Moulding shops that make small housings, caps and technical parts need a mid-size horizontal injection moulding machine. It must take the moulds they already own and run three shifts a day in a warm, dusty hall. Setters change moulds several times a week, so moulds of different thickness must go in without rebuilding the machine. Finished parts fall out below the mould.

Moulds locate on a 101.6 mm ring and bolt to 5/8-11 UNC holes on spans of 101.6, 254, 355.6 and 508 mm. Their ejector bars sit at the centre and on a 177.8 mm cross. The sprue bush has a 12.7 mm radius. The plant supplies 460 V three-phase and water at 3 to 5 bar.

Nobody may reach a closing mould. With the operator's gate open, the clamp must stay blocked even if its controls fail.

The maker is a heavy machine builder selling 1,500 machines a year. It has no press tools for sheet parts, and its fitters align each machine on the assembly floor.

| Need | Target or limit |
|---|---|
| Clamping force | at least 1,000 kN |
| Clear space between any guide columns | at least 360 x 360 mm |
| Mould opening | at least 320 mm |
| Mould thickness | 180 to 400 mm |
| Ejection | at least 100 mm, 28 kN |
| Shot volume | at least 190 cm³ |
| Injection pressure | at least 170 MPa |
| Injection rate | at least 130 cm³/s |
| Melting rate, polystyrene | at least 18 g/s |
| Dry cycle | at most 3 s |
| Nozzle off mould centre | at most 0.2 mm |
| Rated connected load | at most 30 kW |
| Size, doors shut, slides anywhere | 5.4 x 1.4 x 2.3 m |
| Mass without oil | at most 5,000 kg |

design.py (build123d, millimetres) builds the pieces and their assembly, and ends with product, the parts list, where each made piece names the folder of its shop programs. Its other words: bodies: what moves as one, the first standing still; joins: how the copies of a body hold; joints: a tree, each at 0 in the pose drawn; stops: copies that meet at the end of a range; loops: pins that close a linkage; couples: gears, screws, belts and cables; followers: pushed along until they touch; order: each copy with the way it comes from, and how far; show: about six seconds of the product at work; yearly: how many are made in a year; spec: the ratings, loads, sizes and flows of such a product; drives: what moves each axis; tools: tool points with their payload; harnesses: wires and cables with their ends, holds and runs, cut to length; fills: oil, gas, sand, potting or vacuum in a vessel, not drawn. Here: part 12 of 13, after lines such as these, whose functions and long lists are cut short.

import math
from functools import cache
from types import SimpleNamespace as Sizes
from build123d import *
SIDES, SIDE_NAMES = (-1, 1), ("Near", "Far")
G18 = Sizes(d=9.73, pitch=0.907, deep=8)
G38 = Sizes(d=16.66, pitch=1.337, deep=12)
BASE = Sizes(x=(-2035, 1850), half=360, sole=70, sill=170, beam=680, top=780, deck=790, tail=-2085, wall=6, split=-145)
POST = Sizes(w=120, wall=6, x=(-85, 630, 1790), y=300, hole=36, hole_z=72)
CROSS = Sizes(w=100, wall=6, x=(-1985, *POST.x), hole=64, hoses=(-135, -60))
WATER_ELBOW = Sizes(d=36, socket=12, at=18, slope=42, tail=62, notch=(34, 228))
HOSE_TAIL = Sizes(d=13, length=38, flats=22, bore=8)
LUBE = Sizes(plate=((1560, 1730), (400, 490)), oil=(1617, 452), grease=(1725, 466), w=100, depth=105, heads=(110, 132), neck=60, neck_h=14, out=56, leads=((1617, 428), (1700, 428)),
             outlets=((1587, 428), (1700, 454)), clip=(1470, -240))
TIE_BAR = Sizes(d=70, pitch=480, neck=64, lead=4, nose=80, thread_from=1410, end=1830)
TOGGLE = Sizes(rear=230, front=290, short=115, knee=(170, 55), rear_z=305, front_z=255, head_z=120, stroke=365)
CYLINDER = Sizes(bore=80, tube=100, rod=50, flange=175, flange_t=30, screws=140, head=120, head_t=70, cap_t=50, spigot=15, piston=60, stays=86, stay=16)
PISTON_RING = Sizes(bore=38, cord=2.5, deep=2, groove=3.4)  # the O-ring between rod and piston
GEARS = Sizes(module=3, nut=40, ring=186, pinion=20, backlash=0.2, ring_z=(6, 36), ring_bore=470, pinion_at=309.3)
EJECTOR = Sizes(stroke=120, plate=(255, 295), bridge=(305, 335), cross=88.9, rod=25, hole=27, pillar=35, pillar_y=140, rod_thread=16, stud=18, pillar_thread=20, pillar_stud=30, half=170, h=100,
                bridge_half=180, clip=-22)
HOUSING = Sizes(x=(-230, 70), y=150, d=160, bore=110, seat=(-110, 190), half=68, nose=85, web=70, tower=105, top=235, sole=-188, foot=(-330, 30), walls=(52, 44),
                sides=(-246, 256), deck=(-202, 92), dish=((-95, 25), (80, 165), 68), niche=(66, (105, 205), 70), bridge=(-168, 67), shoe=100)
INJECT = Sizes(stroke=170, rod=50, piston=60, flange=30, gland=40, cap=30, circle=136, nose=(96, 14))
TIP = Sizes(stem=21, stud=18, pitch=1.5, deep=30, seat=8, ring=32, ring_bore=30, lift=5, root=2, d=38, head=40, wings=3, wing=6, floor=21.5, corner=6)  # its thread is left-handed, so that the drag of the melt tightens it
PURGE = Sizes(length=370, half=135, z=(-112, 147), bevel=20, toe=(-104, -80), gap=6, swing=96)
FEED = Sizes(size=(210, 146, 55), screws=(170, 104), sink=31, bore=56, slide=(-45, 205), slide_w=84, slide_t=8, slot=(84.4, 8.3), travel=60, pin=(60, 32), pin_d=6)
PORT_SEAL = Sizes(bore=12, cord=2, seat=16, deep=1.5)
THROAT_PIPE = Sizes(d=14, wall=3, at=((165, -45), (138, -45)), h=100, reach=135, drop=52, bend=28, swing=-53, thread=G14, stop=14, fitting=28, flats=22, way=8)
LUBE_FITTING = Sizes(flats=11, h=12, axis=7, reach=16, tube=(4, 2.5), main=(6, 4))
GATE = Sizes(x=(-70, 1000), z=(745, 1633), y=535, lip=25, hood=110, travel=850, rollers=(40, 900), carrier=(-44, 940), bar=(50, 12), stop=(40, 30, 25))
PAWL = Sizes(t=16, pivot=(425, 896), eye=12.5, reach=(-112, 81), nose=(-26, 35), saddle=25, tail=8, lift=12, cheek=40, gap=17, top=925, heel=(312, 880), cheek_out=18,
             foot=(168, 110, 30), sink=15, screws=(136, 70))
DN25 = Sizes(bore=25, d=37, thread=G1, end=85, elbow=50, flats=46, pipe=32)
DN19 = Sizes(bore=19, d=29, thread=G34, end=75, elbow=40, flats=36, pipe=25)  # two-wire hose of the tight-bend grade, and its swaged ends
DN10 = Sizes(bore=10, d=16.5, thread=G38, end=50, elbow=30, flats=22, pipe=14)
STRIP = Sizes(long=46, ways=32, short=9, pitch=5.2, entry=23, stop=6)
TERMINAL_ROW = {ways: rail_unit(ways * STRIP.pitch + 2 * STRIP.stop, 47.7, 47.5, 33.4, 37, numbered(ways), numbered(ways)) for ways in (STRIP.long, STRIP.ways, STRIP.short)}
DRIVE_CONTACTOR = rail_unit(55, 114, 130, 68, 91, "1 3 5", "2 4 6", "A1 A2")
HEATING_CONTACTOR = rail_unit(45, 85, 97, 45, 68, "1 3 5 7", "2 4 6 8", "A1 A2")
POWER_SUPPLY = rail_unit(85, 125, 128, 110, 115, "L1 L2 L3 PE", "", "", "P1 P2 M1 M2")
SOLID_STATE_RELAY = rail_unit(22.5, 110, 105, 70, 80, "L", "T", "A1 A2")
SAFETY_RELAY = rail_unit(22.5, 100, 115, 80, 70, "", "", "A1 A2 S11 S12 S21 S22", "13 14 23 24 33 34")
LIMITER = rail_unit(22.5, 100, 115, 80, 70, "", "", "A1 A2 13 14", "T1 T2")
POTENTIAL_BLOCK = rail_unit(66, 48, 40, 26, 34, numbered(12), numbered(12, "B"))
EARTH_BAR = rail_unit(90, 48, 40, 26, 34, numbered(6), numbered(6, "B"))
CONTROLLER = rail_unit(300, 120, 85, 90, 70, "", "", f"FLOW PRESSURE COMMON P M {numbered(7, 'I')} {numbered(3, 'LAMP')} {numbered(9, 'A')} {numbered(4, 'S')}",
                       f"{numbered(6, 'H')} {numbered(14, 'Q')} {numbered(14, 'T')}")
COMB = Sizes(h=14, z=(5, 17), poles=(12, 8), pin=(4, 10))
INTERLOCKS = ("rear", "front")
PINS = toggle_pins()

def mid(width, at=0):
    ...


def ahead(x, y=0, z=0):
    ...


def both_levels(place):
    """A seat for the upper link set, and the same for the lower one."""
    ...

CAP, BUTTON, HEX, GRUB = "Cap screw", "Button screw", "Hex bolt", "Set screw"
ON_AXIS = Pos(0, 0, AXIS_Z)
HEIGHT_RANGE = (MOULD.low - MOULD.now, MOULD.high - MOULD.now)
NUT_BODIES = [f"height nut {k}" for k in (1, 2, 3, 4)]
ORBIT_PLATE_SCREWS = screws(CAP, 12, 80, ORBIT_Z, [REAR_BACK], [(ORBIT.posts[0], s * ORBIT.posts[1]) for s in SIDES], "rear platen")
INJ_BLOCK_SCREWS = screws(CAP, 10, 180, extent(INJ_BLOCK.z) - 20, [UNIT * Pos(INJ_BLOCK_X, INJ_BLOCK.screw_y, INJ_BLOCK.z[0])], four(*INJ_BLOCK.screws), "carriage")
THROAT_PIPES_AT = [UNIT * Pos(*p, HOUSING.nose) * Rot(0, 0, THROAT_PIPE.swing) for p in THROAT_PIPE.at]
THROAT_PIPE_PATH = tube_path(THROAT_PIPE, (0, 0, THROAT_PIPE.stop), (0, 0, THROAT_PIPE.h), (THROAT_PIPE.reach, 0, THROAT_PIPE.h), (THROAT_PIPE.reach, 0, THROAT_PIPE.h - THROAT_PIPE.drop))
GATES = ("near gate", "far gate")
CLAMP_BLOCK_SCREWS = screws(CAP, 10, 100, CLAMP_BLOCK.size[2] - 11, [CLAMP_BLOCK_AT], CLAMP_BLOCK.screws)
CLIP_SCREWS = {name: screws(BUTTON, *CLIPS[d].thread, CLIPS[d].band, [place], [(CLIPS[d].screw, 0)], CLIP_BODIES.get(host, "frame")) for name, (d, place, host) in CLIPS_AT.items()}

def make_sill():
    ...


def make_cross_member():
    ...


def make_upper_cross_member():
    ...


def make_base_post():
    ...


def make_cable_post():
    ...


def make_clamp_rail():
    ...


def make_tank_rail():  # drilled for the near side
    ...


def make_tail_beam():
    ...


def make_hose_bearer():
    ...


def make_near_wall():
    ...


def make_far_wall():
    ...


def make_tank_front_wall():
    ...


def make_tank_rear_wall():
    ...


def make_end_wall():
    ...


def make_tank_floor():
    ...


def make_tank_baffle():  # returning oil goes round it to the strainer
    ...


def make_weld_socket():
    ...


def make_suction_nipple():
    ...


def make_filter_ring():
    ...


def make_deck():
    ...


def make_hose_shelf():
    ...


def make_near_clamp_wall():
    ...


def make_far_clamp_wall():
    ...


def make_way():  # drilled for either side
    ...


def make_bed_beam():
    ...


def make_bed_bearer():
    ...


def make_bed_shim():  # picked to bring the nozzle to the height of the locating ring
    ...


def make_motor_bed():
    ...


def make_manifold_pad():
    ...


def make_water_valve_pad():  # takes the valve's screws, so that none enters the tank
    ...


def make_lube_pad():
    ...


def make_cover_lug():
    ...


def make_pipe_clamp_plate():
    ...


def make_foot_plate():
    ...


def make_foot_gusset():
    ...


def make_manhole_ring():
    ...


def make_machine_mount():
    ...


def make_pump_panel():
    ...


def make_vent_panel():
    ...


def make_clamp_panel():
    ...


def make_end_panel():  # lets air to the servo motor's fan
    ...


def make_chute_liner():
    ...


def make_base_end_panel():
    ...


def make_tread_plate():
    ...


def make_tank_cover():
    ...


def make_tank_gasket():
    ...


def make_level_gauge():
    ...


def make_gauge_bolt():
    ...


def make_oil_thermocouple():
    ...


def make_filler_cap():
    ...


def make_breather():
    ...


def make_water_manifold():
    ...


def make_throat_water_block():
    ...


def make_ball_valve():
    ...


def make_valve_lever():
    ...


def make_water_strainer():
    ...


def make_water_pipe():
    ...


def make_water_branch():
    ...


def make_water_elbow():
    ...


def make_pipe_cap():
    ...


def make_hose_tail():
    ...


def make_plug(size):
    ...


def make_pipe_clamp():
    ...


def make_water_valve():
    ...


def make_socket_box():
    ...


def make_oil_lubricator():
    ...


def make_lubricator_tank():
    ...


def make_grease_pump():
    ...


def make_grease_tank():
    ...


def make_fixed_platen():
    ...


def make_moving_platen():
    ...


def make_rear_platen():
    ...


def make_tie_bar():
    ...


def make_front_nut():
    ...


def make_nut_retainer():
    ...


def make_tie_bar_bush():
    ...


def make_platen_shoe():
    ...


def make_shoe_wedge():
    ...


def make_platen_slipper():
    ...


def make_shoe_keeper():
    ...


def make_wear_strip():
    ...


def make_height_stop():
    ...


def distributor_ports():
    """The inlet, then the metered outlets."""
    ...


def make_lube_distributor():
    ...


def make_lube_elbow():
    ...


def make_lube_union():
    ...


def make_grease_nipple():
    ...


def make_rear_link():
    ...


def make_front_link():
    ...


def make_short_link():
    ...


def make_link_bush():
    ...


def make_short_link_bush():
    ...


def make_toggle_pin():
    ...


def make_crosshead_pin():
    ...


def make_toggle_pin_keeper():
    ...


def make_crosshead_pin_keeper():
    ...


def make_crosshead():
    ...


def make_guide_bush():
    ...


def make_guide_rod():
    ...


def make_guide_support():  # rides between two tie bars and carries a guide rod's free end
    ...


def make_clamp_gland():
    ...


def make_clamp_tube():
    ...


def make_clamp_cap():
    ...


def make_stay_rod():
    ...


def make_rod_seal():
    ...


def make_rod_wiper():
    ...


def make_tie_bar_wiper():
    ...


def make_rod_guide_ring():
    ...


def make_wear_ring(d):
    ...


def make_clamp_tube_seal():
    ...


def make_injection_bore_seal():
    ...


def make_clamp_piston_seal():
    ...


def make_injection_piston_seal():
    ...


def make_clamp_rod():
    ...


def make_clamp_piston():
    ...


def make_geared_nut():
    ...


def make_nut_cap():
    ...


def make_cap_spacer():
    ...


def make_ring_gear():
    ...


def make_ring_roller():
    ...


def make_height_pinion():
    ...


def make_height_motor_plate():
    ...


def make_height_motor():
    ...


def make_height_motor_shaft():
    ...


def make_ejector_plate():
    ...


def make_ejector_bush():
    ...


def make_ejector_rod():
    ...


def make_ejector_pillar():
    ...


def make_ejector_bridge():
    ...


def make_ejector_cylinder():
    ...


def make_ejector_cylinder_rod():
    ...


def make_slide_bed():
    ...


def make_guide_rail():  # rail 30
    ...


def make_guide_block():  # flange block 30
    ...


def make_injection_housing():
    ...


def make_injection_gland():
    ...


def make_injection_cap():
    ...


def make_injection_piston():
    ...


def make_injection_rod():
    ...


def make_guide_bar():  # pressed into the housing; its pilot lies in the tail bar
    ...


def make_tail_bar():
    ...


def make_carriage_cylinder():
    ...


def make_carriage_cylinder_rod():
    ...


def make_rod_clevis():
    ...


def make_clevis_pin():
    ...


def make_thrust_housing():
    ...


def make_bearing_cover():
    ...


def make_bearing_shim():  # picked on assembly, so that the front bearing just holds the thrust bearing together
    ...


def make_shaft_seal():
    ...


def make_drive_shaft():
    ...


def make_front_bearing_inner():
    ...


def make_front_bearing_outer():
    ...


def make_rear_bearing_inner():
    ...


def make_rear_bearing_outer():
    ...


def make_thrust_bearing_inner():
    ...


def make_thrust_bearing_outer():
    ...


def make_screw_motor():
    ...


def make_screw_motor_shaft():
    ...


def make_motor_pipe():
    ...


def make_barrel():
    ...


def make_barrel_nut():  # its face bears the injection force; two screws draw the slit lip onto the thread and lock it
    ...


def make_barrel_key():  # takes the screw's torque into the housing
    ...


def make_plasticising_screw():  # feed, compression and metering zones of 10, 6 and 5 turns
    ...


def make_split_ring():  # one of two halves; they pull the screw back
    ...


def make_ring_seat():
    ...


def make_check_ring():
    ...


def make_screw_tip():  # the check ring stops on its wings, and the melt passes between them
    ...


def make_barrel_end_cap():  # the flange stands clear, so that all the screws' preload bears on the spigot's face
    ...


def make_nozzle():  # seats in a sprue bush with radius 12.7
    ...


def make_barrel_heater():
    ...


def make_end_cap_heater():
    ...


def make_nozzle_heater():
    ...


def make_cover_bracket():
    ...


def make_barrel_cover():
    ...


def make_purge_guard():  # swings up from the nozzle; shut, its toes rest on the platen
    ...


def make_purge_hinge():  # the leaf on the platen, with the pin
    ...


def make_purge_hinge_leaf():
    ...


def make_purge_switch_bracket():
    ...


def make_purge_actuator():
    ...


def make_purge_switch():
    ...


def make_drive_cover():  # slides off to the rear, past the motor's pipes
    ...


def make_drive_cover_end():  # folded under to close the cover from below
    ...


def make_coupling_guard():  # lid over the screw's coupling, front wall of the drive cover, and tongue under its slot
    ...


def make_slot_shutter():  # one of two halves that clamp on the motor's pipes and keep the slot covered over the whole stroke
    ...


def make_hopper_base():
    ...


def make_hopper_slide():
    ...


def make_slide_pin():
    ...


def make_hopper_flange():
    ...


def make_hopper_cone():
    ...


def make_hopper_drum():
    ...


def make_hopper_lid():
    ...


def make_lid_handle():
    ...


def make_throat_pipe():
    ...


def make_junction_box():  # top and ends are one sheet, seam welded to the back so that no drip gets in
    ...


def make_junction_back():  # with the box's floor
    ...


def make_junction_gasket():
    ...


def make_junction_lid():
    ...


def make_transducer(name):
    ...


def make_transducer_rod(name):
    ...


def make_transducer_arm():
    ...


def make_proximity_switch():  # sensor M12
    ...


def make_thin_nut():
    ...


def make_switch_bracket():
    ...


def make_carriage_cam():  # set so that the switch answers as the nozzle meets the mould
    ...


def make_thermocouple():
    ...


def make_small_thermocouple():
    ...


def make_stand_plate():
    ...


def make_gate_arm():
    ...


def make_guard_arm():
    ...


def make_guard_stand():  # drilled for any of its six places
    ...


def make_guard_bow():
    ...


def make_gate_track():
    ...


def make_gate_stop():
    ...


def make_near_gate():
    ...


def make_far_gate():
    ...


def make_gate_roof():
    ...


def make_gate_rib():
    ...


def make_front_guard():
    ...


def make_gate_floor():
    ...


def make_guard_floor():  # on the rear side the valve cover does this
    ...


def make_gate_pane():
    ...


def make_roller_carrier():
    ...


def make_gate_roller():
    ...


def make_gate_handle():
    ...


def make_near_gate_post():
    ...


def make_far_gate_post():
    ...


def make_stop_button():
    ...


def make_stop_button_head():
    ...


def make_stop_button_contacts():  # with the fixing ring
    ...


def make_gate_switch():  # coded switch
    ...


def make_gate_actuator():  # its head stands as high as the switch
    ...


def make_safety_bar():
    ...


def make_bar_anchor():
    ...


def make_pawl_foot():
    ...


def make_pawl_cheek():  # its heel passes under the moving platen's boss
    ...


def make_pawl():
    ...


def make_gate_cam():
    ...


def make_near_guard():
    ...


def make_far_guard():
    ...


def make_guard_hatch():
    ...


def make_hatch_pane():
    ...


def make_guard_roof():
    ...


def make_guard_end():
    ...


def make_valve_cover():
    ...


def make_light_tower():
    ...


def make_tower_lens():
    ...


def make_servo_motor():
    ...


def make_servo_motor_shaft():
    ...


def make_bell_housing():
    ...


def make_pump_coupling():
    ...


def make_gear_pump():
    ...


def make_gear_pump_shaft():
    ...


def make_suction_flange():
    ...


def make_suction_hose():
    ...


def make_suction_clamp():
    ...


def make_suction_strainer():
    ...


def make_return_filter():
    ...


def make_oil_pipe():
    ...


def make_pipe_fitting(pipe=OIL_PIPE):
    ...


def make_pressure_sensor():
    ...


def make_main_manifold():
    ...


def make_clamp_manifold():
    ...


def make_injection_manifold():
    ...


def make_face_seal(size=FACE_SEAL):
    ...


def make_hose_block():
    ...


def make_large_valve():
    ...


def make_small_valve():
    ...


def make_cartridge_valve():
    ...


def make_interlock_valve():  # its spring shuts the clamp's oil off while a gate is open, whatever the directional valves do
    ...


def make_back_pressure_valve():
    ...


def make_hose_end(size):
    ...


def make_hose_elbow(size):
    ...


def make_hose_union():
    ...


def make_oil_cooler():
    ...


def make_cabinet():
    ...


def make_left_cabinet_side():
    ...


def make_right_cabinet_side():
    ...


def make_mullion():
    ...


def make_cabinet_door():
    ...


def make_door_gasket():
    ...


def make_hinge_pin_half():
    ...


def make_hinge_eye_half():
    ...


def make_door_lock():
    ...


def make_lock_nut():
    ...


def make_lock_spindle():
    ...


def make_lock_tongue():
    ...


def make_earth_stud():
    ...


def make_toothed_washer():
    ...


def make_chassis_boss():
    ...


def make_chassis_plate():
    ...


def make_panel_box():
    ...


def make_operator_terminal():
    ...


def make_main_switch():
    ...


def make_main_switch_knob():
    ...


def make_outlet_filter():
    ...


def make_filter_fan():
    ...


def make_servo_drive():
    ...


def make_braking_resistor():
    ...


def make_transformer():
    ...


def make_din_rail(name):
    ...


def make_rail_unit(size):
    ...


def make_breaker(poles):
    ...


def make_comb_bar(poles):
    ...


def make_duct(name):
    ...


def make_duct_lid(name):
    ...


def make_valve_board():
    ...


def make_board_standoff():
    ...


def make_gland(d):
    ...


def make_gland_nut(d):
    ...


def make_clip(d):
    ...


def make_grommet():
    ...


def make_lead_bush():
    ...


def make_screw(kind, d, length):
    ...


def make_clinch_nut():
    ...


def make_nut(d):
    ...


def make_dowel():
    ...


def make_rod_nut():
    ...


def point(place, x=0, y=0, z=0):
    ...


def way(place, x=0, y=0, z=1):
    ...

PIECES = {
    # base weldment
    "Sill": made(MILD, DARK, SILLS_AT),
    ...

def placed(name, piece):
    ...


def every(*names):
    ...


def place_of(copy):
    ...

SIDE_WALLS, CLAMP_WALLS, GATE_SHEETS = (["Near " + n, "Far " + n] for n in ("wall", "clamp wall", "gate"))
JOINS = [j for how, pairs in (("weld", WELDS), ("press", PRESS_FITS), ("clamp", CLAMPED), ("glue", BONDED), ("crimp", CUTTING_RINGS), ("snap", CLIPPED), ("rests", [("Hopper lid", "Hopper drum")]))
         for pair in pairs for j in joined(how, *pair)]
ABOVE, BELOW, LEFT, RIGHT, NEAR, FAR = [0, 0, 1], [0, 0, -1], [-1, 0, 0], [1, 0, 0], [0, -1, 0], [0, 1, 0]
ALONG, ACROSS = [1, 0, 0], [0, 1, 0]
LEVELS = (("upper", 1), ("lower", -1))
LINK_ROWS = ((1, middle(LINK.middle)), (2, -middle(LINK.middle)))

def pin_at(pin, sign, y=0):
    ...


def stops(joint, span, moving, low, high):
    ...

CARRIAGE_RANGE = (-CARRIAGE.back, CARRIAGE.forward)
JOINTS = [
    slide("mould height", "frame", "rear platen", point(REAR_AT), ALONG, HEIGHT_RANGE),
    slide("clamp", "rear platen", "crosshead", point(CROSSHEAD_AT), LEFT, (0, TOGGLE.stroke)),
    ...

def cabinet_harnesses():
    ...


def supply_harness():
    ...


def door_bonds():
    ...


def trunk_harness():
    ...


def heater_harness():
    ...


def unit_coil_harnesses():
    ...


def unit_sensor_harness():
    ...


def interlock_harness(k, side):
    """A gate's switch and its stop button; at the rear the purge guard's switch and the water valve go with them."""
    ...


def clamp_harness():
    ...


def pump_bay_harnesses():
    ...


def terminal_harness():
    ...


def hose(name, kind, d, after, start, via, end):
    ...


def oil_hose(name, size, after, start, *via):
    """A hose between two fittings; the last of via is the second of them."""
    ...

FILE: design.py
def oil_hoses():
    unit, clamp, base = INJ_BLOCK_SCREWS.copies[-1], ORBIT_PLATE_SCREWS.copies[-1], CLAMP_BLOCK_SCREWS.copies[-1]
    low = BASE.sole + CROSS.w / 2
    under_base = [[[x + dx, y, low] for x in POST.x[:2] for dx in mid(CROSS.w + 40)] for y in CROSS.hoses]
    return [
        oil_hose("Unit pressure", DN19, unit, "Hose elbow-1", 1215, [-1680, -385, 1150], [-1800, -400, 900], [-1580, -390, 700], "Hose end-2"),
        oil_hose("Unit return", DN19, "Hose elbow-2", "Hose elbow-2", 1110, [-1685, -335, 1110], [-1770, -345, 900], [-1560, -300, 720], "Hose end-1"),
        oil_hose("Screw motor feed", DN19, unit, "Hose end-3", 860, [-1900, -285, 1298], [-2050, -280, 1385], "Hose union-2"),
        oil_hose("Screw motor return", DN19, unit, "Hose end-4", 780, [-1850, -280, 1350], [-1990, -295, 1420], "Hose union-1"),
        oil_hose("Pump", DN25, base, "Large hose elbow-1", 355, [-1300, -220, 455], "Large hose end-1"),
        oil_hose("Cooler feed", DN25, base, "Large hose end-3", 550, "Large hose elbow-2"),
        oil_hose("Filter feed", DN25, base, "Large hose elbow-3", 585, "Large hose end-4"),
        oil_hose("Clamp pressure", DN19, "@interlock valve", "Hose end-8", 3640, [-1040, -240, 215], [-1100, -40, 140], [-1020, 100, low], [-850, 130, low], *under_base[1], [1250, 70, 160], [1420, 115, 480], "Hose end-9"),
        oil_hose("Clamp return", DN25, base, "Large hose end-2", 3270, [-1000, -170, 200], [-990, -30, 130], [-850, 50, low], *under_base[0], [1180, -90, 160], [1358, -40, 460], "Large hose end-5"),
        *[oil_hose(f"Carriage {k}", DN10, unit, f"Small hose end-{k + 6}", 333, f"Small hose elbow-{k + 2}") for k in (1, 2)],
        oil_hose("Clamp open", DN19, clamp, "Hose end-5", 1390, [1680, -385, 1100], [1900, -340, 1330], [2010, -210, 1310], [1850, -110, 1215], "Hose elbow-3"),
        oil_hose("Clamp close", DN19, clamp, "Hose end-6", 1090, [1720, -415, 980], [1950, -420, 1000], [2080, -380, 1130], "Hose end-7"),
        *[oil_hose(f"Mould height {k}", DN10, clamp, f"Small hose end-{k + 2}", length, [1800, y, 810], [x, -230, 870], [x, 50, z], f"Small hose elbow-{k}")
          for k, length, x, y, z in ((1, 1220, 1980, -385, 1010), (2, 1330, 2020, -420, 1040))],
        *[oil_hose(f"Ejector {k}", DN10, clamp, f"Small hose end-{k}", 1330, [1020, y, 785], [480, y, 760], [320, y + 40, 840], f"platen hose {k}", length,
                   [x - 25, -345, z - 130], [x, -290, z], *rest, f"Small hose end-{k + 4}")
          for k, length, x, y, z, *rest in ((1, 660, 728, -390, 1115, [830, -200, 1185]), (2, 508, 742, -425, 1065, [810, -195, 1135], "bridge hose", 237))],
    ]


def water_hoses():
    def tail(copy, z):
        return {"on": copy, "by": "fitting", "at": point(place_of(copy), z=z), "out": way(place_of(copy))}

    def water(name, colour, start, via, end):
        return hose(name, f"{colour} water hose 17x13", 17, "Throat pipe-2", start, via, end)

    throat = [{"on": "Injection housing-1", "drawn": copy, "by": "fitting", "at": point(place, *THROAT_PIPE_PATH.points[-1]), "out": BELOW} for copy, place in zip(every("Throat pipe"), THROAT_PIPES_AT)]
    taps, tails = ([tail(copy, z) for copy in every(name)] for name, z in (("Ball valve", 62), ("Hose tail", HOSE_TAIL.length)))
    return [
        water("Throat feed", "black", throat[1], [680, [-1040, -325, 1030]], taps[6]),
        water("Throat drain", "black", throat[0], [700, [-1005, -325, 1030]], tails[5]),
        *[water(f"Cooling water {k + 1}", "blue", taps[5 - k], [length, [x - 130, -475, z], [x, -470, 540]], tails[1 - k]) for k, (length, x, z) in enumerate(((780, -196, 775), (855, -176, 790)))],
        water("Cooler water", "black", tail("Water elbow-1", WATER_ELBOW.tail), [1480, [-1200, -260, 260], [-1800, -220, 480], [-1950, 100, 500]], tails[2]),
        water("Cooler drain", "black", tails[3], [245], tails[4]),
    ]


def lube_hoses():
    def tube(name, size, start, via, end, after=CLIP_SCREWS["rear"].copies[0]):
        return hose(name, f"white PA hose {size[0]}x{size[1]}", size[0], after, start, via, end)

    def mouth(copy, place):
        return {"on": copy, "by": "fitting", "at": point(place_of(copy) * place), "out": way(place_of(copy) * place)}

    def led(k, length, *spots):
        """The far side's way is the near side's, turned about the axis."""
        return [length, *[point(ON_AXIS * both_levels(Pos(spot))[k]) for spot in spots]]

    f = LUBE_FITTING
    elbows, unions = ([mouth(copy, place) for copy in every(name)] for name, place in (("Lube elbow", ahead(f.reach, 0, f.axis)), ("Lube union", Pos(0, 0, f.reach))))
    blocks = [[mouth(copy, port) for port in distributor_ports()] for copy in every("Lube distributor")]
    oil, grease = ({"on": copy, "by": "fitting", "at": [x, -BASE.half, z], "out": FAR} for copy, (x, z) in zip(every("Oil lubricator", "Grease pump"), LUBE.outlets))
    over_boss = ((750, -312, 270), (775, -260, 312))
    ways = [[205], [168, "oil tube 1", *led(0, 280, *over_boss)], [230], [335], [298, "oil tube 2", *led(1, 280, *over_boss)], [110],
            *[via for k in (0, 1) for via in ([110], led(k, 155, (975, -193, 215)), [150])]]
    return [
        tube("Lube oil main", f.main, oil, [385, [1560, -285, 490], [1490, -320, 620], "oil main", 410, [1440, -90, 690], [1345, -150, 750]], unions[2]), tube("Grease main", f.main, grease, [800, [1680, -100, 520], [1560, 80, 680]], unions[3]),
        *[tube(f"Lube platen feed {k + 1}", f.tube, elbows[k - 2], [1000, [1200, 330 * s, 1200], [1000, 335 * s, 1030]], blocks[k][0]) for k, s in enumerate(SIDES)],
        *[tube(f"Lube link feed {k + 1}", f.tube, unions[k], led(k, 435, (1180, -182, 300), (1050, -182, 370), (970, -182, 320)), blocks[k + 2][0]) for k in (0, 1)],
        *[tube(f"Lube point {k + 1}", f.tube, outlet, ways[k], elbows[k], elbows[k]["on"]) for k, outlet in enumerate(port for block in blocks for port in block[1:])],
    ]


HARNESSES = [supply_harness(), *cabinet_harnesses(), *door_bonds(), trunk_harness(), heater_harness(), *unit_coil_harnesses(), unit_sensor_harness(),
             *[interlock_harness(*run) for run in enumerate(INTERLOCKS)], clamp_harness(), *pump_bay_harnesses(), terminal_harness(), *oil_hoses(), *water_hoses(), *lube_hoses()]

if __name__ == "__main__":
    assembly = Compound(children=[
        *placed("Sill", make_sill()),  # Sill
        *placed("Cross member", make_cross_member()),  # Cross member
        *placed("Upper cross member", make_upper_cross_member()),  # Upper cross member
        *placed("Cable post", make_cable_post()),  # Cable post
        *placed("Base post", make_base_post()),  # Base post
        *placed("Clamp rail", make_clamp_rail()),  # Clamp rail
        *placed("Tank rail", make_tank_rail()),  # Tank rail
        *placed("Tail beam", make_tail_beam()),  # Tail beam
        *placed("Hose bearer", make_hose_bearer()),  # Hose bearer
        *placed("Near wall", make_near_wall()),  # Near wall
        *placed("Far wall", make_far_wall()),  # Far wall
        *placed("Tank front wall", make_tank_front_wall()),  # Tank front wall
        *placed("Tank rear wall", make_tank_rear_wall()),  # Tank rear wall
        *placed("End wall", make_end_wall()),  # End wall
        *placed("Tank floor", make_tank_floor()),  # Tank floor
        *placed("Deck", make_deck()),  # Deck
        *placed("Hose shelf", make_hose_shelf()),  # Hose shelf
        *placed("Near clamp wall", make_near_clamp_wall()),  # Near clamp wall
        *placed("Far clamp wall", make_far_clamp_wall()),  # Far clamp wall
        *placed("Way", make_way()),  # Way
        *placed("Bed beam", make_bed_beam()),  # Bed beam
        *placed("Bed bearer", make_bed_bearer()),  # Bed bearer
        *placed("Motor bed", make_motor_bed()),  # Motor bed
        *placed("Manifold pad", make_manifold_pad()),  # Manifold pad
        *placed("Water valve pad", make_water_valve_pad()),  # Water valve pad
        *placed("Lube pad", make_lube_pad()),  # Lube pad
        *placed("Cover lug", make_cover_lug()),  # Cover lug
        *placed("Pipe clamp plate", make_pipe_clamp_plate()),  # Pipe clamp plate
        *placed("Foot plate", make_foot_plate()),  # Foot plate
        *placed("Foot gusset", make_foot_gusset()),  # Foot gusset
        *placed("Manhole ring", make_manhole_ring()),  # Manhole ring
        *placed("Tank baffle", make_tank_baffle()),  # Tank baffle
        *placed("Weld socket", make_weld_socket()),  # Weld socket
        *placed("Suction nipple", make_suction_nipple()),  # Suction nipple
        *placed("Filter ring", make_filter_ring()),  # Filter ring
        *placed("Machine mount", make_machine_mount()),  # Machine mount
        *placed("Mount nut", make_nut(16)),  # Mount nut
        *placed("Pump panel", make_pump_panel()),  # Pump panel
        *placed("Vent panel", make_vent_panel()),  # Vent panel
        *placed("Clamp panel", make_clamp_panel()),  # Clamp panel
        *placed("End panel", make_end_panel()),  # End panel
        *placed("Chute liner", make_chute_liner()),  # Chute liner
        *placed("Base end panel", make_base_end_panel()),  # Base end panel
        *placed("Tread plate", make_tread_plate()),  # Tread plate
        *placed("Tank cover", make_tank_cover()),  # Tank cover
        *placed("Tank gasket", make_tank_gasket()),  # Tank gasket
        *placed("Level gauge", make_level_gauge()),  # Level gauge
        *placed("Gauge bolt", make_gauge_bolt()),  # Gauge bolt
        *placed("Oil thermocouple", make_oil_thermocouple()),  # Oil thermocouple
        *placed("Filler cap", make_filler_cap()),  # Filler cap
        *placed("Breather", make_breather()),  # Breather
        *placed("Water manifold", make_water_manifold()),  # Water manifold
        *placed("Throat water block", make_throat_water_block()),  # Throat water block
        *placed("Ball valve", make_ball_valve()),  # Ball valve
        *placed("Blue valve lever", make_valve_lever()),  # Blue valve lever
        *placed("Red valve lever", make_valve_lever()),  # Red valve lever
        *placed("Water strainer", make_water_strainer()),  # Water strainer
        *placed("Water pipe", make_water_pipe()),  # Water pipe
        *placed("Water elbow", make_water_elbow()),  # Water elbow
        *placed("Pipe cap", make_pipe_cap()),  # Pipe cap
        *placed("Hose tail", make_hose_tail()),  # Hose tail
        *placed("Water branch", make_water_branch()),  # Water branch
        *placed("Pipe clamp", make_pipe_clamp()),  # Pipe clamp
        *placed("Water valve", make_water_valve()),  # Water valve
        *placed("Socket box", make_socket_box()),  # Socket box
        *placed("Oil lubricator", make_oil_lubricator()),  # Oil lubricator
        *placed("Lubricator tank", make_lubricator_tank()),  # Lubricator tank
        *placed("Grease pump", make_grease_pump()),  # Grease pump
        *placed("Grease tank", make_grease_tank()),  # Grease tank
        *placed("Fixed platen", make_fixed_platen()),  # Fixed platen
        *placed("Moving platen", make_moving_platen()),  # Moving platen
        *placed("Rear platen", make_rear_platen()),  # Rear platen
        *placed("Tie bar", make_tie_bar()),  # Tie bar
        *placed("Front nut", make_front_nut()),  # Front nut
        *placed("Nut retainer", make_nut_retainer()),  # Nut retainer
        *placed("Tie bar bush", make_tie_bar_bush()),  # Tie bar bush
        *placed("Tie bar wiper", make_tie_bar_wiper()),  # Tie bar wiper
        *placed("Platen shoe", make_platen_shoe()),  # Platen shoe
        *placed("Platen slipper", make_platen_slipper()),  # Platen slipper
        *placed("Shoe wedge", make_shoe_wedge()),  # Shoe wedge
        *placed("Shoe keeper", make_shoe_keeper()),  # Shoe keeper
        *placed("Wear strip", make_wear_strip()),  # Wear strip
        *placed("Height stop", make_height_stop()),  # Height stop
        *placed("Lube distributor", make_lube_distributor()),  # Lube distributor
        *placed("Lube elbow", make_lube_elbow()),  # Lube elbow
        *placed("Lube union", make_lube_union()),  # Lube union
        *placed("Grease nipple", make_grease_nipple()),  # Grease nipple
        *placed("Clamp transducer", make_transducer("Clamp")),  # Clamp transducer
        *placed("Clamp transducer rod", make_transducer_rod("Clamp")),  # Clamp transducer rod
        *placed("Ejector transducer", make_transducer("Ejector")),  # Ejector transducer
        *placed("Ejector transducer rod", make_transducer_rod("Ejector")),  # Ejector transducer rod
        *placed("Injection transducer", make_transducer("Injection")),  # Injection transducer
        *placed("Injection transducer rod", make_transducer_rod("Injection")),  # Injection transducer rod
        *placed("Transducer arm", make_transducer_arm()),  # Transducer arm
        *placed("Proximity switch", make_proximity_switch()),  # Proximity switch
        *placed("Thin nut", make_thin_nut()),  # Thin nut
        *placed("Switch bracket", make_switch_bracket()),  # Switch bracket
        *placed("Carriage cam", make_carriage_cam()),  # Carriage cam
        *placed("Thermocouple", make_thermocouple()),  # Thermocouple
        *placed("Small thermocouple", make_small_thermocouple()),  # Small thermocouple
        *placed("Rear link", make_rear_link()),  # Rear link
        *placed("Front link", make_front_link()),  # Front link
        *placed("Short link", make_short_link()),  # Short link
        *placed("Link bush", make_link_bush()),  # Link bush
        *placed("Short link bush", make_short_link_bush()),  # Short link bush
        *placed("Toggle pin", make_toggle_pin()),  # Toggle pin
        *placed("Crosshead pin", make_crosshead_pin()),  # Crosshead pin
        *placed("Toggle pin keeper", make_toggle_pin_keeper()),  # Toggle pin keeper
        *placed("Crosshead pin keeper", make_crosshead_pin_keeper()),  # Crosshead pin keeper
        *placed("Crosshead", make_crosshead()),  # Crosshead
        *placed("Guide bush", make_guide_bush()),  # Guide bush
        *placed("Guide rod", make_guide_rod()),  # Guide rod
        *placed("Guide support", make_guide_support()),  # Guide support
        *placed("Clamp gland", make_clamp_gland()),  # Clamp gland
        *placed("Clamp tube", make_clamp_tube()),  # Clamp tube
        *placed("Clamp cap", make_clamp_cap()),  # Clamp cap
        *placed("Stay rod", make_stay_rod()),  # Stay rod
        *placed("Stay nut", make_nut(16)),  # Stay nut
        *placed("Clamp rod", make_clamp_rod()),  # Clamp rod
        *placed("Clamp piston", make_clamp_piston()),  # Clamp piston
        *placed("Piston bore seal", make_face_seal(PISTON_RING)),  # Piston bore seal
        *placed("Clamp piston seal", make_clamp_piston_seal()),  # Clamp piston seal
        *placed("Rod seal", make_rod_seal()),  # Rod seal
        *placed("Rod wiper", make_rod_wiper()),  # Rod wiper
        *placed("Rod guide ring", make_rod_guide_ring()),  # Rod guide ring
        *placed("Clamp wear ring", make_wear_ring(CYLINDER.bore)),  # Clamp wear ring
        *placed("Injection wear ring", make_wear_ring(HOUSING.bore)),  # Injection wear ring
        *placed("Clamp tube seal", make_clamp_tube_seal()),  # Clamp tube seal
        *placed("Injection bore seal", make_injection_bore_seal()),  # Injection bore seal
        *placed("Rod nut", make_rod_nut()),  # Rod nut
        *placed("Geared nut", make_geared_nut()),  # Geared nut
        *placed("Nut cap", make_nut_cap()),  # Nut cap
        *placed("Cap spacer", make_cap_spacer()),  # Cap spacer
        *placed("Ring gear", make_ring_gear()),  # Ring gear
        *placed("Ring roller", make_ring_roller()),  # Ring roller
        *placed("Height pinion", make_height_pinion()),  # Height pinion
        *placed("Height motor plate", make_height_motor_plate()),  # Height motor plate
        *placed("Height motor", make_height_motor()),  # Height motor
        *placed("Height motor shaft", make_height_motor_shaft()),  # Height motor shaft
        *placed("Ejector plate", make_ejector_plate()),  # Ejector plate
        *placed("Ejector bush", make_ejector_bush()),  # Ejector bush
        *placed("Ejector rod", make_ejector_rod()),  # Ejector rod
        *placed("Ejector pillar", make_ejector_pillar()),  # Ejector pillar
        *placed("Ejector bridge", make_ejector_bridge()),  # Ejector bridge
        *placed("Ejector cylinder", make_ejector_cylinder()),  # Ejector cylinder
        *placed("Ejector cylinder rod", make_ejector_cylinder_rod()),  # Ejector cylinder rod
        *placed("Slide bed", make_slide_bed()),  # Slide bed
        *placed("Bed shim", make_bed_shim()),  # Bed shim
        *placed("Dowel", make_dowel()),  # Dowel
        *placed("Guide rail", make_guide_rail()),  # Guide rail
        *placed("Guide block", make_guide_block()),  # Guide block
        *placed("Injection housing", make_injection_housing()),  # Injection housing
        *placed("Injection gland", make_injection_gland()),  # Injection gland
        *placed("Injection cap", make_injection_cap()),  # Injection cap
        *placed("Injection piston", make_injection_piston()),  # Injection piston
        *placed("Injection piston seal", make_injection_piston_seal()),  # Injection piston seal
        *placed("Injection rod", make_injection_rod()),  # Injection rod
        *placed("Guide bar", make_guide_bar()),  # Guide bar
        *placed("Tail bar", make_tail_bar()),  # Tail bar
        *placed("Carriage cylinder", make_carriage_cylinder()),  # Carriage cylinder
        *placed("Carriage cylinder rod", make_carriage_cylinder_rod()),  # Carriage cylinder rod
        *placed("Rod clevis", make_rod_clevis()),  # Rod clevis
        *placed("Clevis pin", make_clevis_pin()),  # Clevis pin
        *placed("Thrust housing", make_thrust_housing()),  # Thrust housing
        *placed("Bearing cover", make_bearing_cover()),  # Bearing cover
        *placed("Bearing shim", make_bearing_shim()),  # Bearing shim
        *placed("Shaft seal", make_shaft_seal()),  # Shaft seal
        *placed("Drive shaft", make_drive_shaft()),  # Drive shaft
        *placed("Front bearing inner", make_front_bearing_inner()),  # Front bearing inner
        *placed("Front bearing outer", make_front_bearing_outer()),  # Front bearing outer
        *placed("Thrust bearing inner", make_thrust_bearing_inner()),  # Thrust bearing inner
        *placed("Thrust bearing outer", make_thrust_bearing_outer()),  # Thrust bearing outer
        *placed("Rear bearing inner", make_rear_bearing_inner()),  # Rear bearing inner
        *placed("Rear bearing outer", make_rear_bearing_outer()),  # Rear bearing outer
        *placed("Screw motor", make_screw_motor()),  # Screw motor
        *placed("Screw motor shaft", make_screw_motor_shaft()),  # Screw motor shaft
        *placed("Motor pipe", make_motor_pipe()),  # Motor pipe
        *placed("Barrel", make_barrel()),  # Barrel
        *placed("Barrel nut", make_barrel_nut()),  # Barrel nut
        *placed("Barrel key", make_barrel_key()),  # Barrel key
        *placed("Plasticising screw", make_plasticising_screw()),  # Plasticising screw
        *placed("Split ring", make_split_ring()),  # Split ring
        *placed("Ring seat", make_ring_seat()),  # Ring seat
        *placed("Check ring", make_check_ring()),  # Check ring
        *placed("Screw tip", make_screw_tip()),  # Screw tip
        *placed("Barrel end cap", make_barrel_end_cap()),  # Barrel end cap
        *placed("Nozzle", make_nozzle()),  # Nozzle
        *placed("Barrel heater", make_barrel_heater()),  # Barrel heater
        *placed("End cap heater", make_end_cap_heater()),  # End cap heater
        *placed("Nozzle heater", make_nozzle_heater()),  # Nozzle heater
        *placed("Cover bracket", make_cover_bracket()),  # Cover bracket
        *placed("Barrel cover", make_barrel_cover()),  # Barrel cover
        *placed("Purge guard", make_purge_guard()),  # Purge guard
        *placed("Purge hinge", make_purge_hinge()),  # Purge hinge
        *placed("Purge hinge leaf", make_purge_hinge_leaf()),  # Purge hinge leaf
        *placed("Purge switch bracket", make_purge_switch_bracket()),  # Purge switch bracket
        *placed("Purge actuator", make_purge_actuator()),  # Purge actuator
        *placed("Purge switch", make_purge_switch()),  # Purge switch
        *placed("Drive cover", make_drive_cover()),  # Drive cover
        *placed("Drive cover end", make_drive_cover_end()),  # Drive cover end
        *placed("Coupling guard", make_coupling_guard()),  # Coupling guard
        *placed("Slot shutter", make_slot_shutter()),  # Slot shutter
        *placed("Hopper base", make_hopper_base()),  # Hopper base
        *placed("Hopper slide", make_hopper_slide()),  # Hopper slide
        *placed("Slide pin", make_slide_pin()),  # Slide pin
        *placed("Hopper flange", make_hopper_flange()),  # Hopper flange
        *placed("Hopper cone", make_hopper_cone()),  # Hopper cone
        *placed("Hopper drum", make_hopper_drum()),  # Hopper drum
        *placed("Hopper lid", make_hopper_lid()),  # Hopper lid
        *placed("Lid handle", make_lid_handle()),  # Lid handle
        *placed("Throat pipe", make_throat_pipe()),  # Throat pipe
        *placed("Throat pipe fitting", make_pipe_fitting(THROAT_PIPE)),  # Throat pipe fitting
        *placed("Junction box", make_junction_box()),  # Junction box
        *placed("Junction back", make_junction_back()),  # Junction back
        *placed("Junction lid", make_junction_lid()),  # Junction lid
        *placed("Junction gasket", make_junction_gasket()),  # Junction gasket
        *placed("Stand plate", make_stand_plate()),  # Stand plate
        *placed("Gate arm", make_gate_arm()),  # Gate arm
        *placed("Guard arm", make_guard_arm()),  # Guard arm
        *placed("Guard stand", make_guard_stand()),  # Guard stand
        *placed("Guard bow", make_guard_bow()),  # Guard bow
        *placed("Gate track", make_gate_track()),  # Gate track
        *placed("Gate stop", make_gate_stop()),  # Gate stop
        *placed("Near gate", make_near_gate()),  # Near gate
        *placed("Far gate", make_far_gate()),  # Far gate
        *placed("Gate roof", make_gate_roof()),  # Gate roof
        *placed("Gate rib", make_gate_rib()),  # Gate rib
        *placed("Front guard", make_front_guard()),  # Front guard
        *placed("Gate floor", make_gate_floor()),  # Gate floor
        *placed("Guard floor", make_guard_floor()),  # Guard floor
        *placed("Gate pane", make_gate_pane()),  # Gate pane
        *placed("Roller carrier", make_roller_carrier()),  # Roller carrier
        *placed("Gate roller", make_gate_roller()),  # Gate roller
        *placed("Gate handle", make_gate_handle()),  # Gate handle
        *placed("Near gate post", make_near_gate_post()),  # Near gate post
        *placed("Far gate post", make_far_gate_post()),  # Far gate post
        *placed("Stop button", make_stop_button()),  # Stop button
        *placed("Stop button head", make_stop_button_head()),  # Stop button head
        *placed("Stop button contacts", make_stop_button_contacts()),  # Stop button contacts
        *placed("Gate switch", make_gate_switch()),  # Gate switch
        *placed("Gate actuator", make_gate_actuator()),  # Gate actuator
        *placed("Clinch nut", make_clinch_nut()),  # Clinch nut
        *placed("Safety bar", make_safety_bar()),  # Safety bar
        *placed("Bar anchor", make_bar_anchor()),  # Bar anchor
        *placed("Pawl foot", make_pawl_foot()),  # Pawl foot
        *placed("Pawl cheek", make_pawl_cheek()),  # Pawl cheek
        *placed("Pawl", make_pawl()),  # Pawl
        *placed("Gate cam", make_gate_cam()),  # Gate cam
        *placed("Near guard", make_near_guard()),  # Near guard
        *placed("Far guard", make_far_guard()),  # Far guard
        *placed("Guard hatch", make_guard_hatch()),  # Guard hatch
        *placed("Hatch pane", make_hatch_pane()),  # Hatch pane
        *placed("Guard roof", make_guard_roof()),  # Guard roof
        *placed("Guard end", make_guard_end()),  # Guard end
        *placed("Valve cover", make_valve_cover()),  # Valve cover
        *placed("Light tower", make_light_tower()),  # Light tower
        *placed("Green tower lens", make_tower_lens()),  # Green tower lens
        *placed("Amber tower lens", make_tower_lens()),  # Amber tower lens
        *placed("Red tower lens", make_tower_lens()),  # Red tower lens
        *placed("Servo motor", make_servo_motor()),  # Servo motor
        *placed("Servo motor shaft", make_servo_motor_shaft()),  # Servo motor shaft
        *placed("Bell housing", make_bell_housing()),  # Bell housing
        *placed("Pump coupling", make_pump_coupling()),  # Pump coupling
        *placed("Gear pump", make_gear_pump()),  # Gear pump
        *placed("Gear pump shaft", make_gear_pump_shaft()),  # Gear pump shaft
        *placed("Suction flange", make_suction_flange()),  # Suction flange
        *placed("Suction hose", make_suction_hose()),  # Suction hose
        *placed("Suction clamp", make_suction_clamp()),  # Suction clamp
        *placed("Suction strainer", make_suction_strainer()),  # Suction strainer
        *placed("Return filter", make_return_filter()),  # Return filter
        *placed("Oil pipe", make_oil_pipe()),  # Oil pipe
        *placed("Pipe fitting", make_pipe_fitting()),  # Pipe fitting
        *placed("Pressure sensor", make_pressure_sensor()),  # Pressure sensor
        *placed("Small plug", make_plug(G18)),  # Small plug
        *placed("Plug", make_plug(G38)),  # Plug
        *placed("Face seal", make_face_seal()),  # Face seal
        *placed("Main manifold", make_main_manifold()),  # Main manifold
        *placed("Clamp manifold", make_clamp_manifold()),  # Clamp manifold
        *placed("Injection manifold", make_injection_manifold()),  # Injection manifold
        *placed("Hose block", make_hose_block()),  # Hose block
        *placed("Large valve", make_large_valve()),  # Large valve
        *placed("Injection valve", make_large_valve()),  # Injection valve
        *placed("Interlock valve", make_interlock_valve()),  # Interlock valve
        *placed("Small valve", make_small_valve()),  # Small valve
        *placed("Relief valve", make_cartridge_valve()),  # Relief valve
        *placed("Screw valve", make_cartridge_valve()),  # Screw valve
        *placed("Back pressure valve", make_back_pressure_valve()),  # Back pressure valve
        *placed("Port seal", make_face_seal(PORT_SEAL)),  # Port seal
        *placed("Large hose end", make_hose_end(DN25)),  # Large hose end
        *placed("Large hose elbow", make_hose_elbow(DN25)),  # Large hose elbow
        *placed("Hose end", make_hose_end(DN19)),  # Hose end
        *placed("Hose elbow", make_hose_elbow(DN19)),  # Hose elbow
        *placed("Hose union", make_hose_union()),  # Hose union
        *placed("Small hose end", make_hose_end(DN10)),  # Small hose end
        *placed("Small hose elbow", make_hose_elbow(DN10)),  # Small hose elbow
        *placed("Oil cooler", make_oil_cooler()),  # Oil cooler
        *placed("Cabinet", make_cabinet()),  # Cabinet
        *placed("Left cabinet side", make_left_cabinet_side()),  # Left cabinet side
        *placed("Right cabinet side", make_right_cabinet_side()),  # Right cabinet side
        *placed("Cabinet door", make_cabinet_door()),  # Cabinet door
        *placed("Hinge pin half", make_hinge_pin_half()),  # Hinge pin half
        *placed("Hinge eye half", make_hinge_eye_half()),  # Hinge eye half
        *placed("Mullion", make_mullion()),  # Mullion
        *placed("Door gasket", make_door_gasket()),  # Door gasket
        *placed("Door lock", make_door_lock()),  # Door lock
        *placed("Lock nut", make_lock_nut()),  # Lock nut
        *placed("Lock spindle", make_lock_spindle()),  # Lock spindle
        *placed("Lock tongue", make_lock_tongue()),  # Lock tongue
        *placed("Earth stud", make_earth_stud()),  # Earth stud
        *placed("Toothed washer", make_toothed_washer()),  # Toothed washer
        *placed("Earth nut", make_nut(6)),  # Earth nut
        *placed("Chassis boss", make_chassis_boss()),  # Chassis boss
        *placed("Chassis plate", make_chassis_plate()),  # Chassis plate
        *placed("Panel box", make_panel_box()),  # Panel box
        *placed("Operator terminal", make_operator_terminal()),  # Operator terminal
        *placed("Main switch", make_main_switch()),  # Main switch
        *placed("Main switch knob", make_main_switch_knob()),  # Main switch knob
        *placed("Filter fan", make_filter_fan()),  # Filter fan
        *placed("Outlet filter", make_outlet_filter()),  # Outlet filter
        *placed("Servo drive", make_servo_drive()),  # Servo drive
        *placed("Braking resistor", make_braking_resistor()),  # Braking resistor
        *placed("Transformer", make_transformer()),  # Transformer
        *placed("Drive breaker", make_breaker(3)),  # Drive breaker
        *placed("Heating breaker", make_breaker(3)),  # Heating breaker
        *placed("Socket breaker", make_breaker(3)),  # Socket breaker
        *placed("Supply breaker", make_breaker(3)),  # Supply breaker
        *placed("Zone breaker", make_breaker(2)),  # Zone breaker
        *placed("Small breaker", make_breaker(1)),  # Small breaker
        *placed("Drive contactor", make_rail_unit(DRIVE_CONTACTOR)),  # Drive contactor
        *placed("Heating contactor", make_rail_unit(HEATING_CONTACTOR)),  # Heating contactor
        *placed("Solid state relay", make_rail_unit(SOLID_STATE_RELAY)),  # Solid state relay
        *placed("Temperature limiter", make_rail_unit(LIMITER)),  # Temperature limiter
        *placed("Safety relay", make_rail_unit(SAFETY_RELAY)),  # Safety relay
        *placed("Power supply", make_rail_unit(POWER_SUPPLY)),  # Power supply
        *placed("Controller", make_rail_unit(CONTROLLER)),  # Controller
        *placed("Potential block", make_rail_unit(POTENTIAL_BLOCK)),  # Potential block
        *placed("Earth bar", make_rail_unit(EARTH_BAR)),  # Earth bar
        *placed("Comb bar", make_comb_bar(COMB.poles[0])),  # Comb bar
        *placed("Zone comb bar", make_comb_bar(COMB.poles[1])),  # Zone comb bar
        *placed("Long terminal row", make_rail_unit(TERMINAL_ROW[STRIP.long])),  # Long terminal row
        *placed("Terminal row", make_rail_unit(TERMINAL_ROW[STRIP.ways])),  # Terminal row
        *placed("Short terminal row", make_rail_unit(TERMINAL_ROW[STRIP.short])),  # Short terminal row
        *placed("Gear rail", make_din_rail("Gear rail")),  # Gear rail

        *placed("Long rail", make_din_rail("Long rail")),  # Long rail
        *placed("Terminal rail", make_din_rail("Terminal rail")),  # Terminal rail
        *placed("Short rail", make_din_rail("Short rail")),  # Short rail
        *placed("Duct", make_duct("Duct")),  # Duct
        *placed("Duct lid", make_duct_lid("Duct")),  # Duct lid
        *placed("Upright duct", make_duct("Upright duct")),  # Upright duct
        *placed("Upright duct lid", make_duct_lid("Upright duct")),  # Upright duct lid
        *placed("Short duct", make_duct("Short duct")),  # Short duct
        *placed("Short duct lid", make_duct_lid("Short duct")),  # Short duct lid
        *placed("Valve board", make_valve_board()),  # Valve board
        *placed("Board standoff", make_board_standoff()),  # Board standoff
        *placed("Gland M16", make_gland(16)),  # Gland M16
        *placed("Gland nut M16", make_gland_nut(16)),  # Gland nut M16
        *placed("Gland M20", make_gland(20)),  # Gland M20
        *placed("Gland nut M20", make_gland_nut(20)),  # Gland nut M20
        *placed("Gland M25", make_gland(25)),  # Gland M25
        *placed("Gland nut M25", make_gland_nut(25)),  # Gland nut M25
        *placed("Gland M40", make_gland(40)),  # Gland M40
        *placed("Gland nut M40", make_gland_nut(40)),  # Gland nut M40
        *placed("Gland M50", make_gland(50)),  # Gland M50
        *placed("Gland nut M50", make_gland_nut(50)),  # Gland nut M50
        *placed("Grommet", make_grommet()),  # Grommet
        *placed("Lead bush", make_lead_bush()),  # Lead bush
        *placed("Trunk clip", make_clip(35)),  # Trunk clip
        *placed("Hose clip", make_clip(17)),  # Hose clip
        *placed("Conduit clip", make_clip(13)),  # Conduit clip
        *placed("Cable clip", make_clip(5)),  # Cable clip
        *placed("Twin cable clip", make_clip(10)),  # Twin cable clip
        *placed("Tube clip", make_clip(4)),  # Tube clip
        *placed("Oil main clip", make_clip(6)),  # Oil main clip
        *placed("Button screw M3x6", make_screw(BUTTON, 3, 6)),  # Button screw M3x6
        *placed("Button screw M4x12", make_screw(BUTTON, 4, 12)),  # Button screw M4x12
        *placed("Button screw M5x8", make_screw(BUTTON, 5, 8)),  # Button screw M5x8
        *placed("Button screw M6x10", make_screw(BUTTON, 6, 10)),  # Button screw M6x10
        *placed("Button screw M6x25", make_screw(BUTTON, 6, 25)),  # Button screw M6x25
        *placed("Button screw M8x12", make_screw(BUTTON, 8, 12)),  # Button screw M8x12
        *placed("Cap screw M5x20", make_screw(CAP, 5, 20)),  # Cap screw M5x20
        *placed("Cap screw M5x35", make_screw(CAP, 5, 35)),  # Cap screw M5x35
        *placed("Cap screw M6x16", make_screw(CAP, 6, 16)),  # Cap screw M6x16
        *placed("Cap screw M6x40", make_screw(CAP, 6, 40)),  # Cap screw M6x40
        *placed("Cap screw M6x60", make_screw(CAP, 6, 60)),  # Cap screw M6x60
        *placed("Cap screw M8x20", make_screw(CAP, 8, 20)),  # Cap screw M8x20
        *placed("Cap screw M8x30", make_screw(CAP, 8, 30)),  # Cap screw M8x30
        *placed("Cap screw M8x70", make_screw(CAP, 8, 70)),  # Cap screw M8x70
        *placed("Cap screw M10x40", make_screw(CAP, 10, 40)),  # Cap screw M10x40
        *placed("Cap screw M10x100", make_screw(CAP, 10, 100)),  # Cap screw M10x100
        *placed("Cap screw M10x130", make_screw(CAP, 10, 130)),  # Cap screw M10x130
        *placed("Cap screw M10x180", make_screw(CAP, 10, 180)),  # Cap screw M10x180
        *placed("Cap screw M12x40", make_screw(CAP, 12, 40)),  # Cap screw M12x40
        *placed("Cap screw M12x60", make_screw(CAP, 12, 60)),  # Cap screw M12x60
        *placed("Cap screw M12x80", make_screw(CAP, 12, 80)),  # Cap screw M12x80
        *placed("Cap screw M16x35", make_screw(CAP, 16, 35)),  # Cap screw M16x35
        *placed("Cap screw M16x55", make_screw(CAP, 16, 55)),  # Cap screw M16x55
        *placed("Cap screw M20x65", make_screw(CAP, 20, 65)),  # Cap screw M20x65
        *placed("Hex bolt M10x25", make_screw(HEX, 10, 25)),  # Hex bolt M10x25
        *placed("Set screw M6x8", make_screw(GRUB, 6, 8)),  # Set screw M6x8
        *placed("Set screw M8x16", make_screw(GRUB, 8, 16)),  # Set screw M8x16
    ])

# Supplies and loads
#   460 V 3-phase 37 A from the plant (16 mm2) -> main switch and breaker Q0, 50 A -> comb bar
#   F1 40 A -> contactor K1 -> servo drive U1 -> servo motor 15 kW (4 x 10 screened); back to U1: resolver (8 x 0.14 screened), oil pressure (3 x 0.34 screened)
#   U1's chopper -> braking resistor, 27 ohm 1000 W (3 x 4 screened)
#   F2 25 A -> contactor K2 -> F11 to F14, solid state relays V1 to V4 -> barrel heaters 4 x 2800 W at 460 V (1.5 mm2), through the trunk and the junction box
#   F3 16 A -> socket box (4 x 2.5)
#   F4 6 A -> transformer T1, 230 V 800 VA: F5, K2, V5 and V6 -> end cap 400 W and nozzle 150 W (1.5 mm2); F6 -> cabinet fan and motor fan (3 x 0.75)
#   F4 6 A -> supply G1, 24 V 20 A: F7 6 A -> controller A1, operator terminal (8 x 0.25), light tower (4 x 0.5), relays and contactor coils
#   G1 -> F8 6 A -> S1 and S2 -> valve board -> ten valve coils, screw valve, water valve and both lubrication pumps (2 x 0.75 each)
#   T1's neutral and G1's 0 V are bonded to the earth bar, so that an earth fault trips its breaker
#   safety relay S1 <- two stop buttons: it drops K1 and the valves; S2 <- two gate switches and the purge switch: it drops the drive's torque and the valves (4 x 0.25 each)
#   S2 -> interlock valve in the clamp's pressure line, and its position switch -> A1 (4 x 0.5): no cycle starts unless it has shut with the gate
#   A1 <- thermocouples of type K in six zones and in the tank (2 x 0.22 each); limiter B1 <- one more in the barrel: it drops K2 at 400 C
#   A1 <- transducers on crosshead, ejector and ram (3 x 0.25 screened); proximity switches for screw speed, nozzle contact and both ends of the mould height (3 x 0.25), fed through A1's 2 A fuse
product = {
    "name": "Servo hydraulic injection moulding machine, 1200 kN",
    "yearly": 1500,
    "pieces": {name: row.words if "bought" in row.words else {"folder": name.lower().replace(" ", "_"), **row.words} for name, row in PIECES.items()},
    "bodies": {body: [copy for name, row in PIECES.items() for copy, b in zip(every(name), row.bodies) if b == body] for body in ["frame", *[j["moves"] for j in JOINTS]]},
    "joins": JOINS,
    "joints": JOINTS,
    "loops": [loop for level, s in LEVELS for loop in (
        {"between": [f"{level} short link", f"{level} rear link"], "at": pin_at(PINS.knee, s), "axis": ACROSS},
        *[{"between": [f"{level} front link {k}", "platen"], "at": pin_at(PINS.front, s, y), "axis": ACROSS} for k, y in LINK_ROWS])],
    "couples": [
        *[{"follows": nut, "drive": "mould height", "ratio": 360 / TIE_BAR.lead, "between": pair} for nut, *pair in zip(NUT_BODIES, every("Geared nut"), every("Tie bar"))],
        {"follows": "ring gear", "drive": NUT_BODIES[0], "ratio": -GEARS.nut / GEARS.ring, "between": ["Ring gear-1", "Geared nut-1"]},
        {"follows": "height motor", "drive": "ring gear", "ratio": -GEARS.ring / GEARS.pinion, "between": ["Height pinion-1", "Ring gear-1"]},
    ],
    "followers": [{"joint": "pawl", "between": ["Pawl-1", "Gate cam-1"], "toward": 1}],
    "stops": [
        {"joint": "pawl", "at": PAWL.lift, "between": ["Pawl-1", "Safety bar-1"]},
        *stops("mould height", HEIGHT_RANGE, "Rear platen-1", "Height stop-1", "Height stop-3"),
        *stops("clamp", (0, TOGGLE.stroke), "Clamp piston-1", "Clamp cap-1", "Clamp gland-1"),
        *stops("ejector", (0, EJECTOR.stroke), "Ejector cylinder rod-1", "Ejector cylinder-1", "Ejector cylinder-1"),
        *stops("carriage", CARRIAGE_RANGE, "Carriage cylinder-1", "Carriage cylinder rod-1", "Carriage cylinder rod-1"),
        *stops("injection", (0, INJECT.stroke), "Injection piston-1", "Injection cap-1", "Injection gland-2"),
        *stops("check ring", (0, TIP.lift), "Check ring-1", "Ring seat-1", "Screw tip-1"),
        *stops("purge guard", (0, PURGE.swing), "Purge guard-1", "Fixed platen-1", "Fixed platen-1"),
        *stops("hopper slide", (0, FEED.travel), "Hopper slide-1", "Slide pin-1", "Slide pin-1"),
        *[s for k in (0, 1) for s in stops(GATES[k], (0, GATE.travel), f"{GATE_SHEETS[k]}-1", f"{GATE_SHEETS[k]} post-1", f"Gate stop-{k + 1}")],
    ],
    # forces at 160 bar (peak: the relief valve's 175), speeds at 110 L/min or the valve's setting
    "drives": [
        {"joint": "clamp", "by": ["Clamp tube-1", "Clamp piston-1"], "rated": 80000, "peak": 88000, "speed": 365},
        {"joint": "mould height", "by": ["Height motor-1", "Height motor shaft-1"], "rated": 20000, "peak": 40000, "speed": 3},
        {"joint": "ejector", "by": ["Ejector cylinder-1", "Ejector cylinder rod-1"], "rated": 33000, "peak": 38000, "speed": 300},
        {"joint": "carriage", "by": ["Carriage cylinder rod-1", "Carriage cylinder-1"], "rated": 43000, "peak": 47000, "speed": 100},
        {"joint": "injection", "by": ["Injection housing-1", "Injection piston-1"], "rated": 241000, "peak": 263000, "speed": 118},
        {"joint": "screw", "by": ["Screw motor-1", "Screw motor shaft-1"], "rated": 900, "peak": 1000, "speed": 1650},
        {"joint": "pump", "by": ["Servo motor-1", "Servo motor shaft-1"], "rated": 80, "peak": 150, "speed": 13200},
    ],
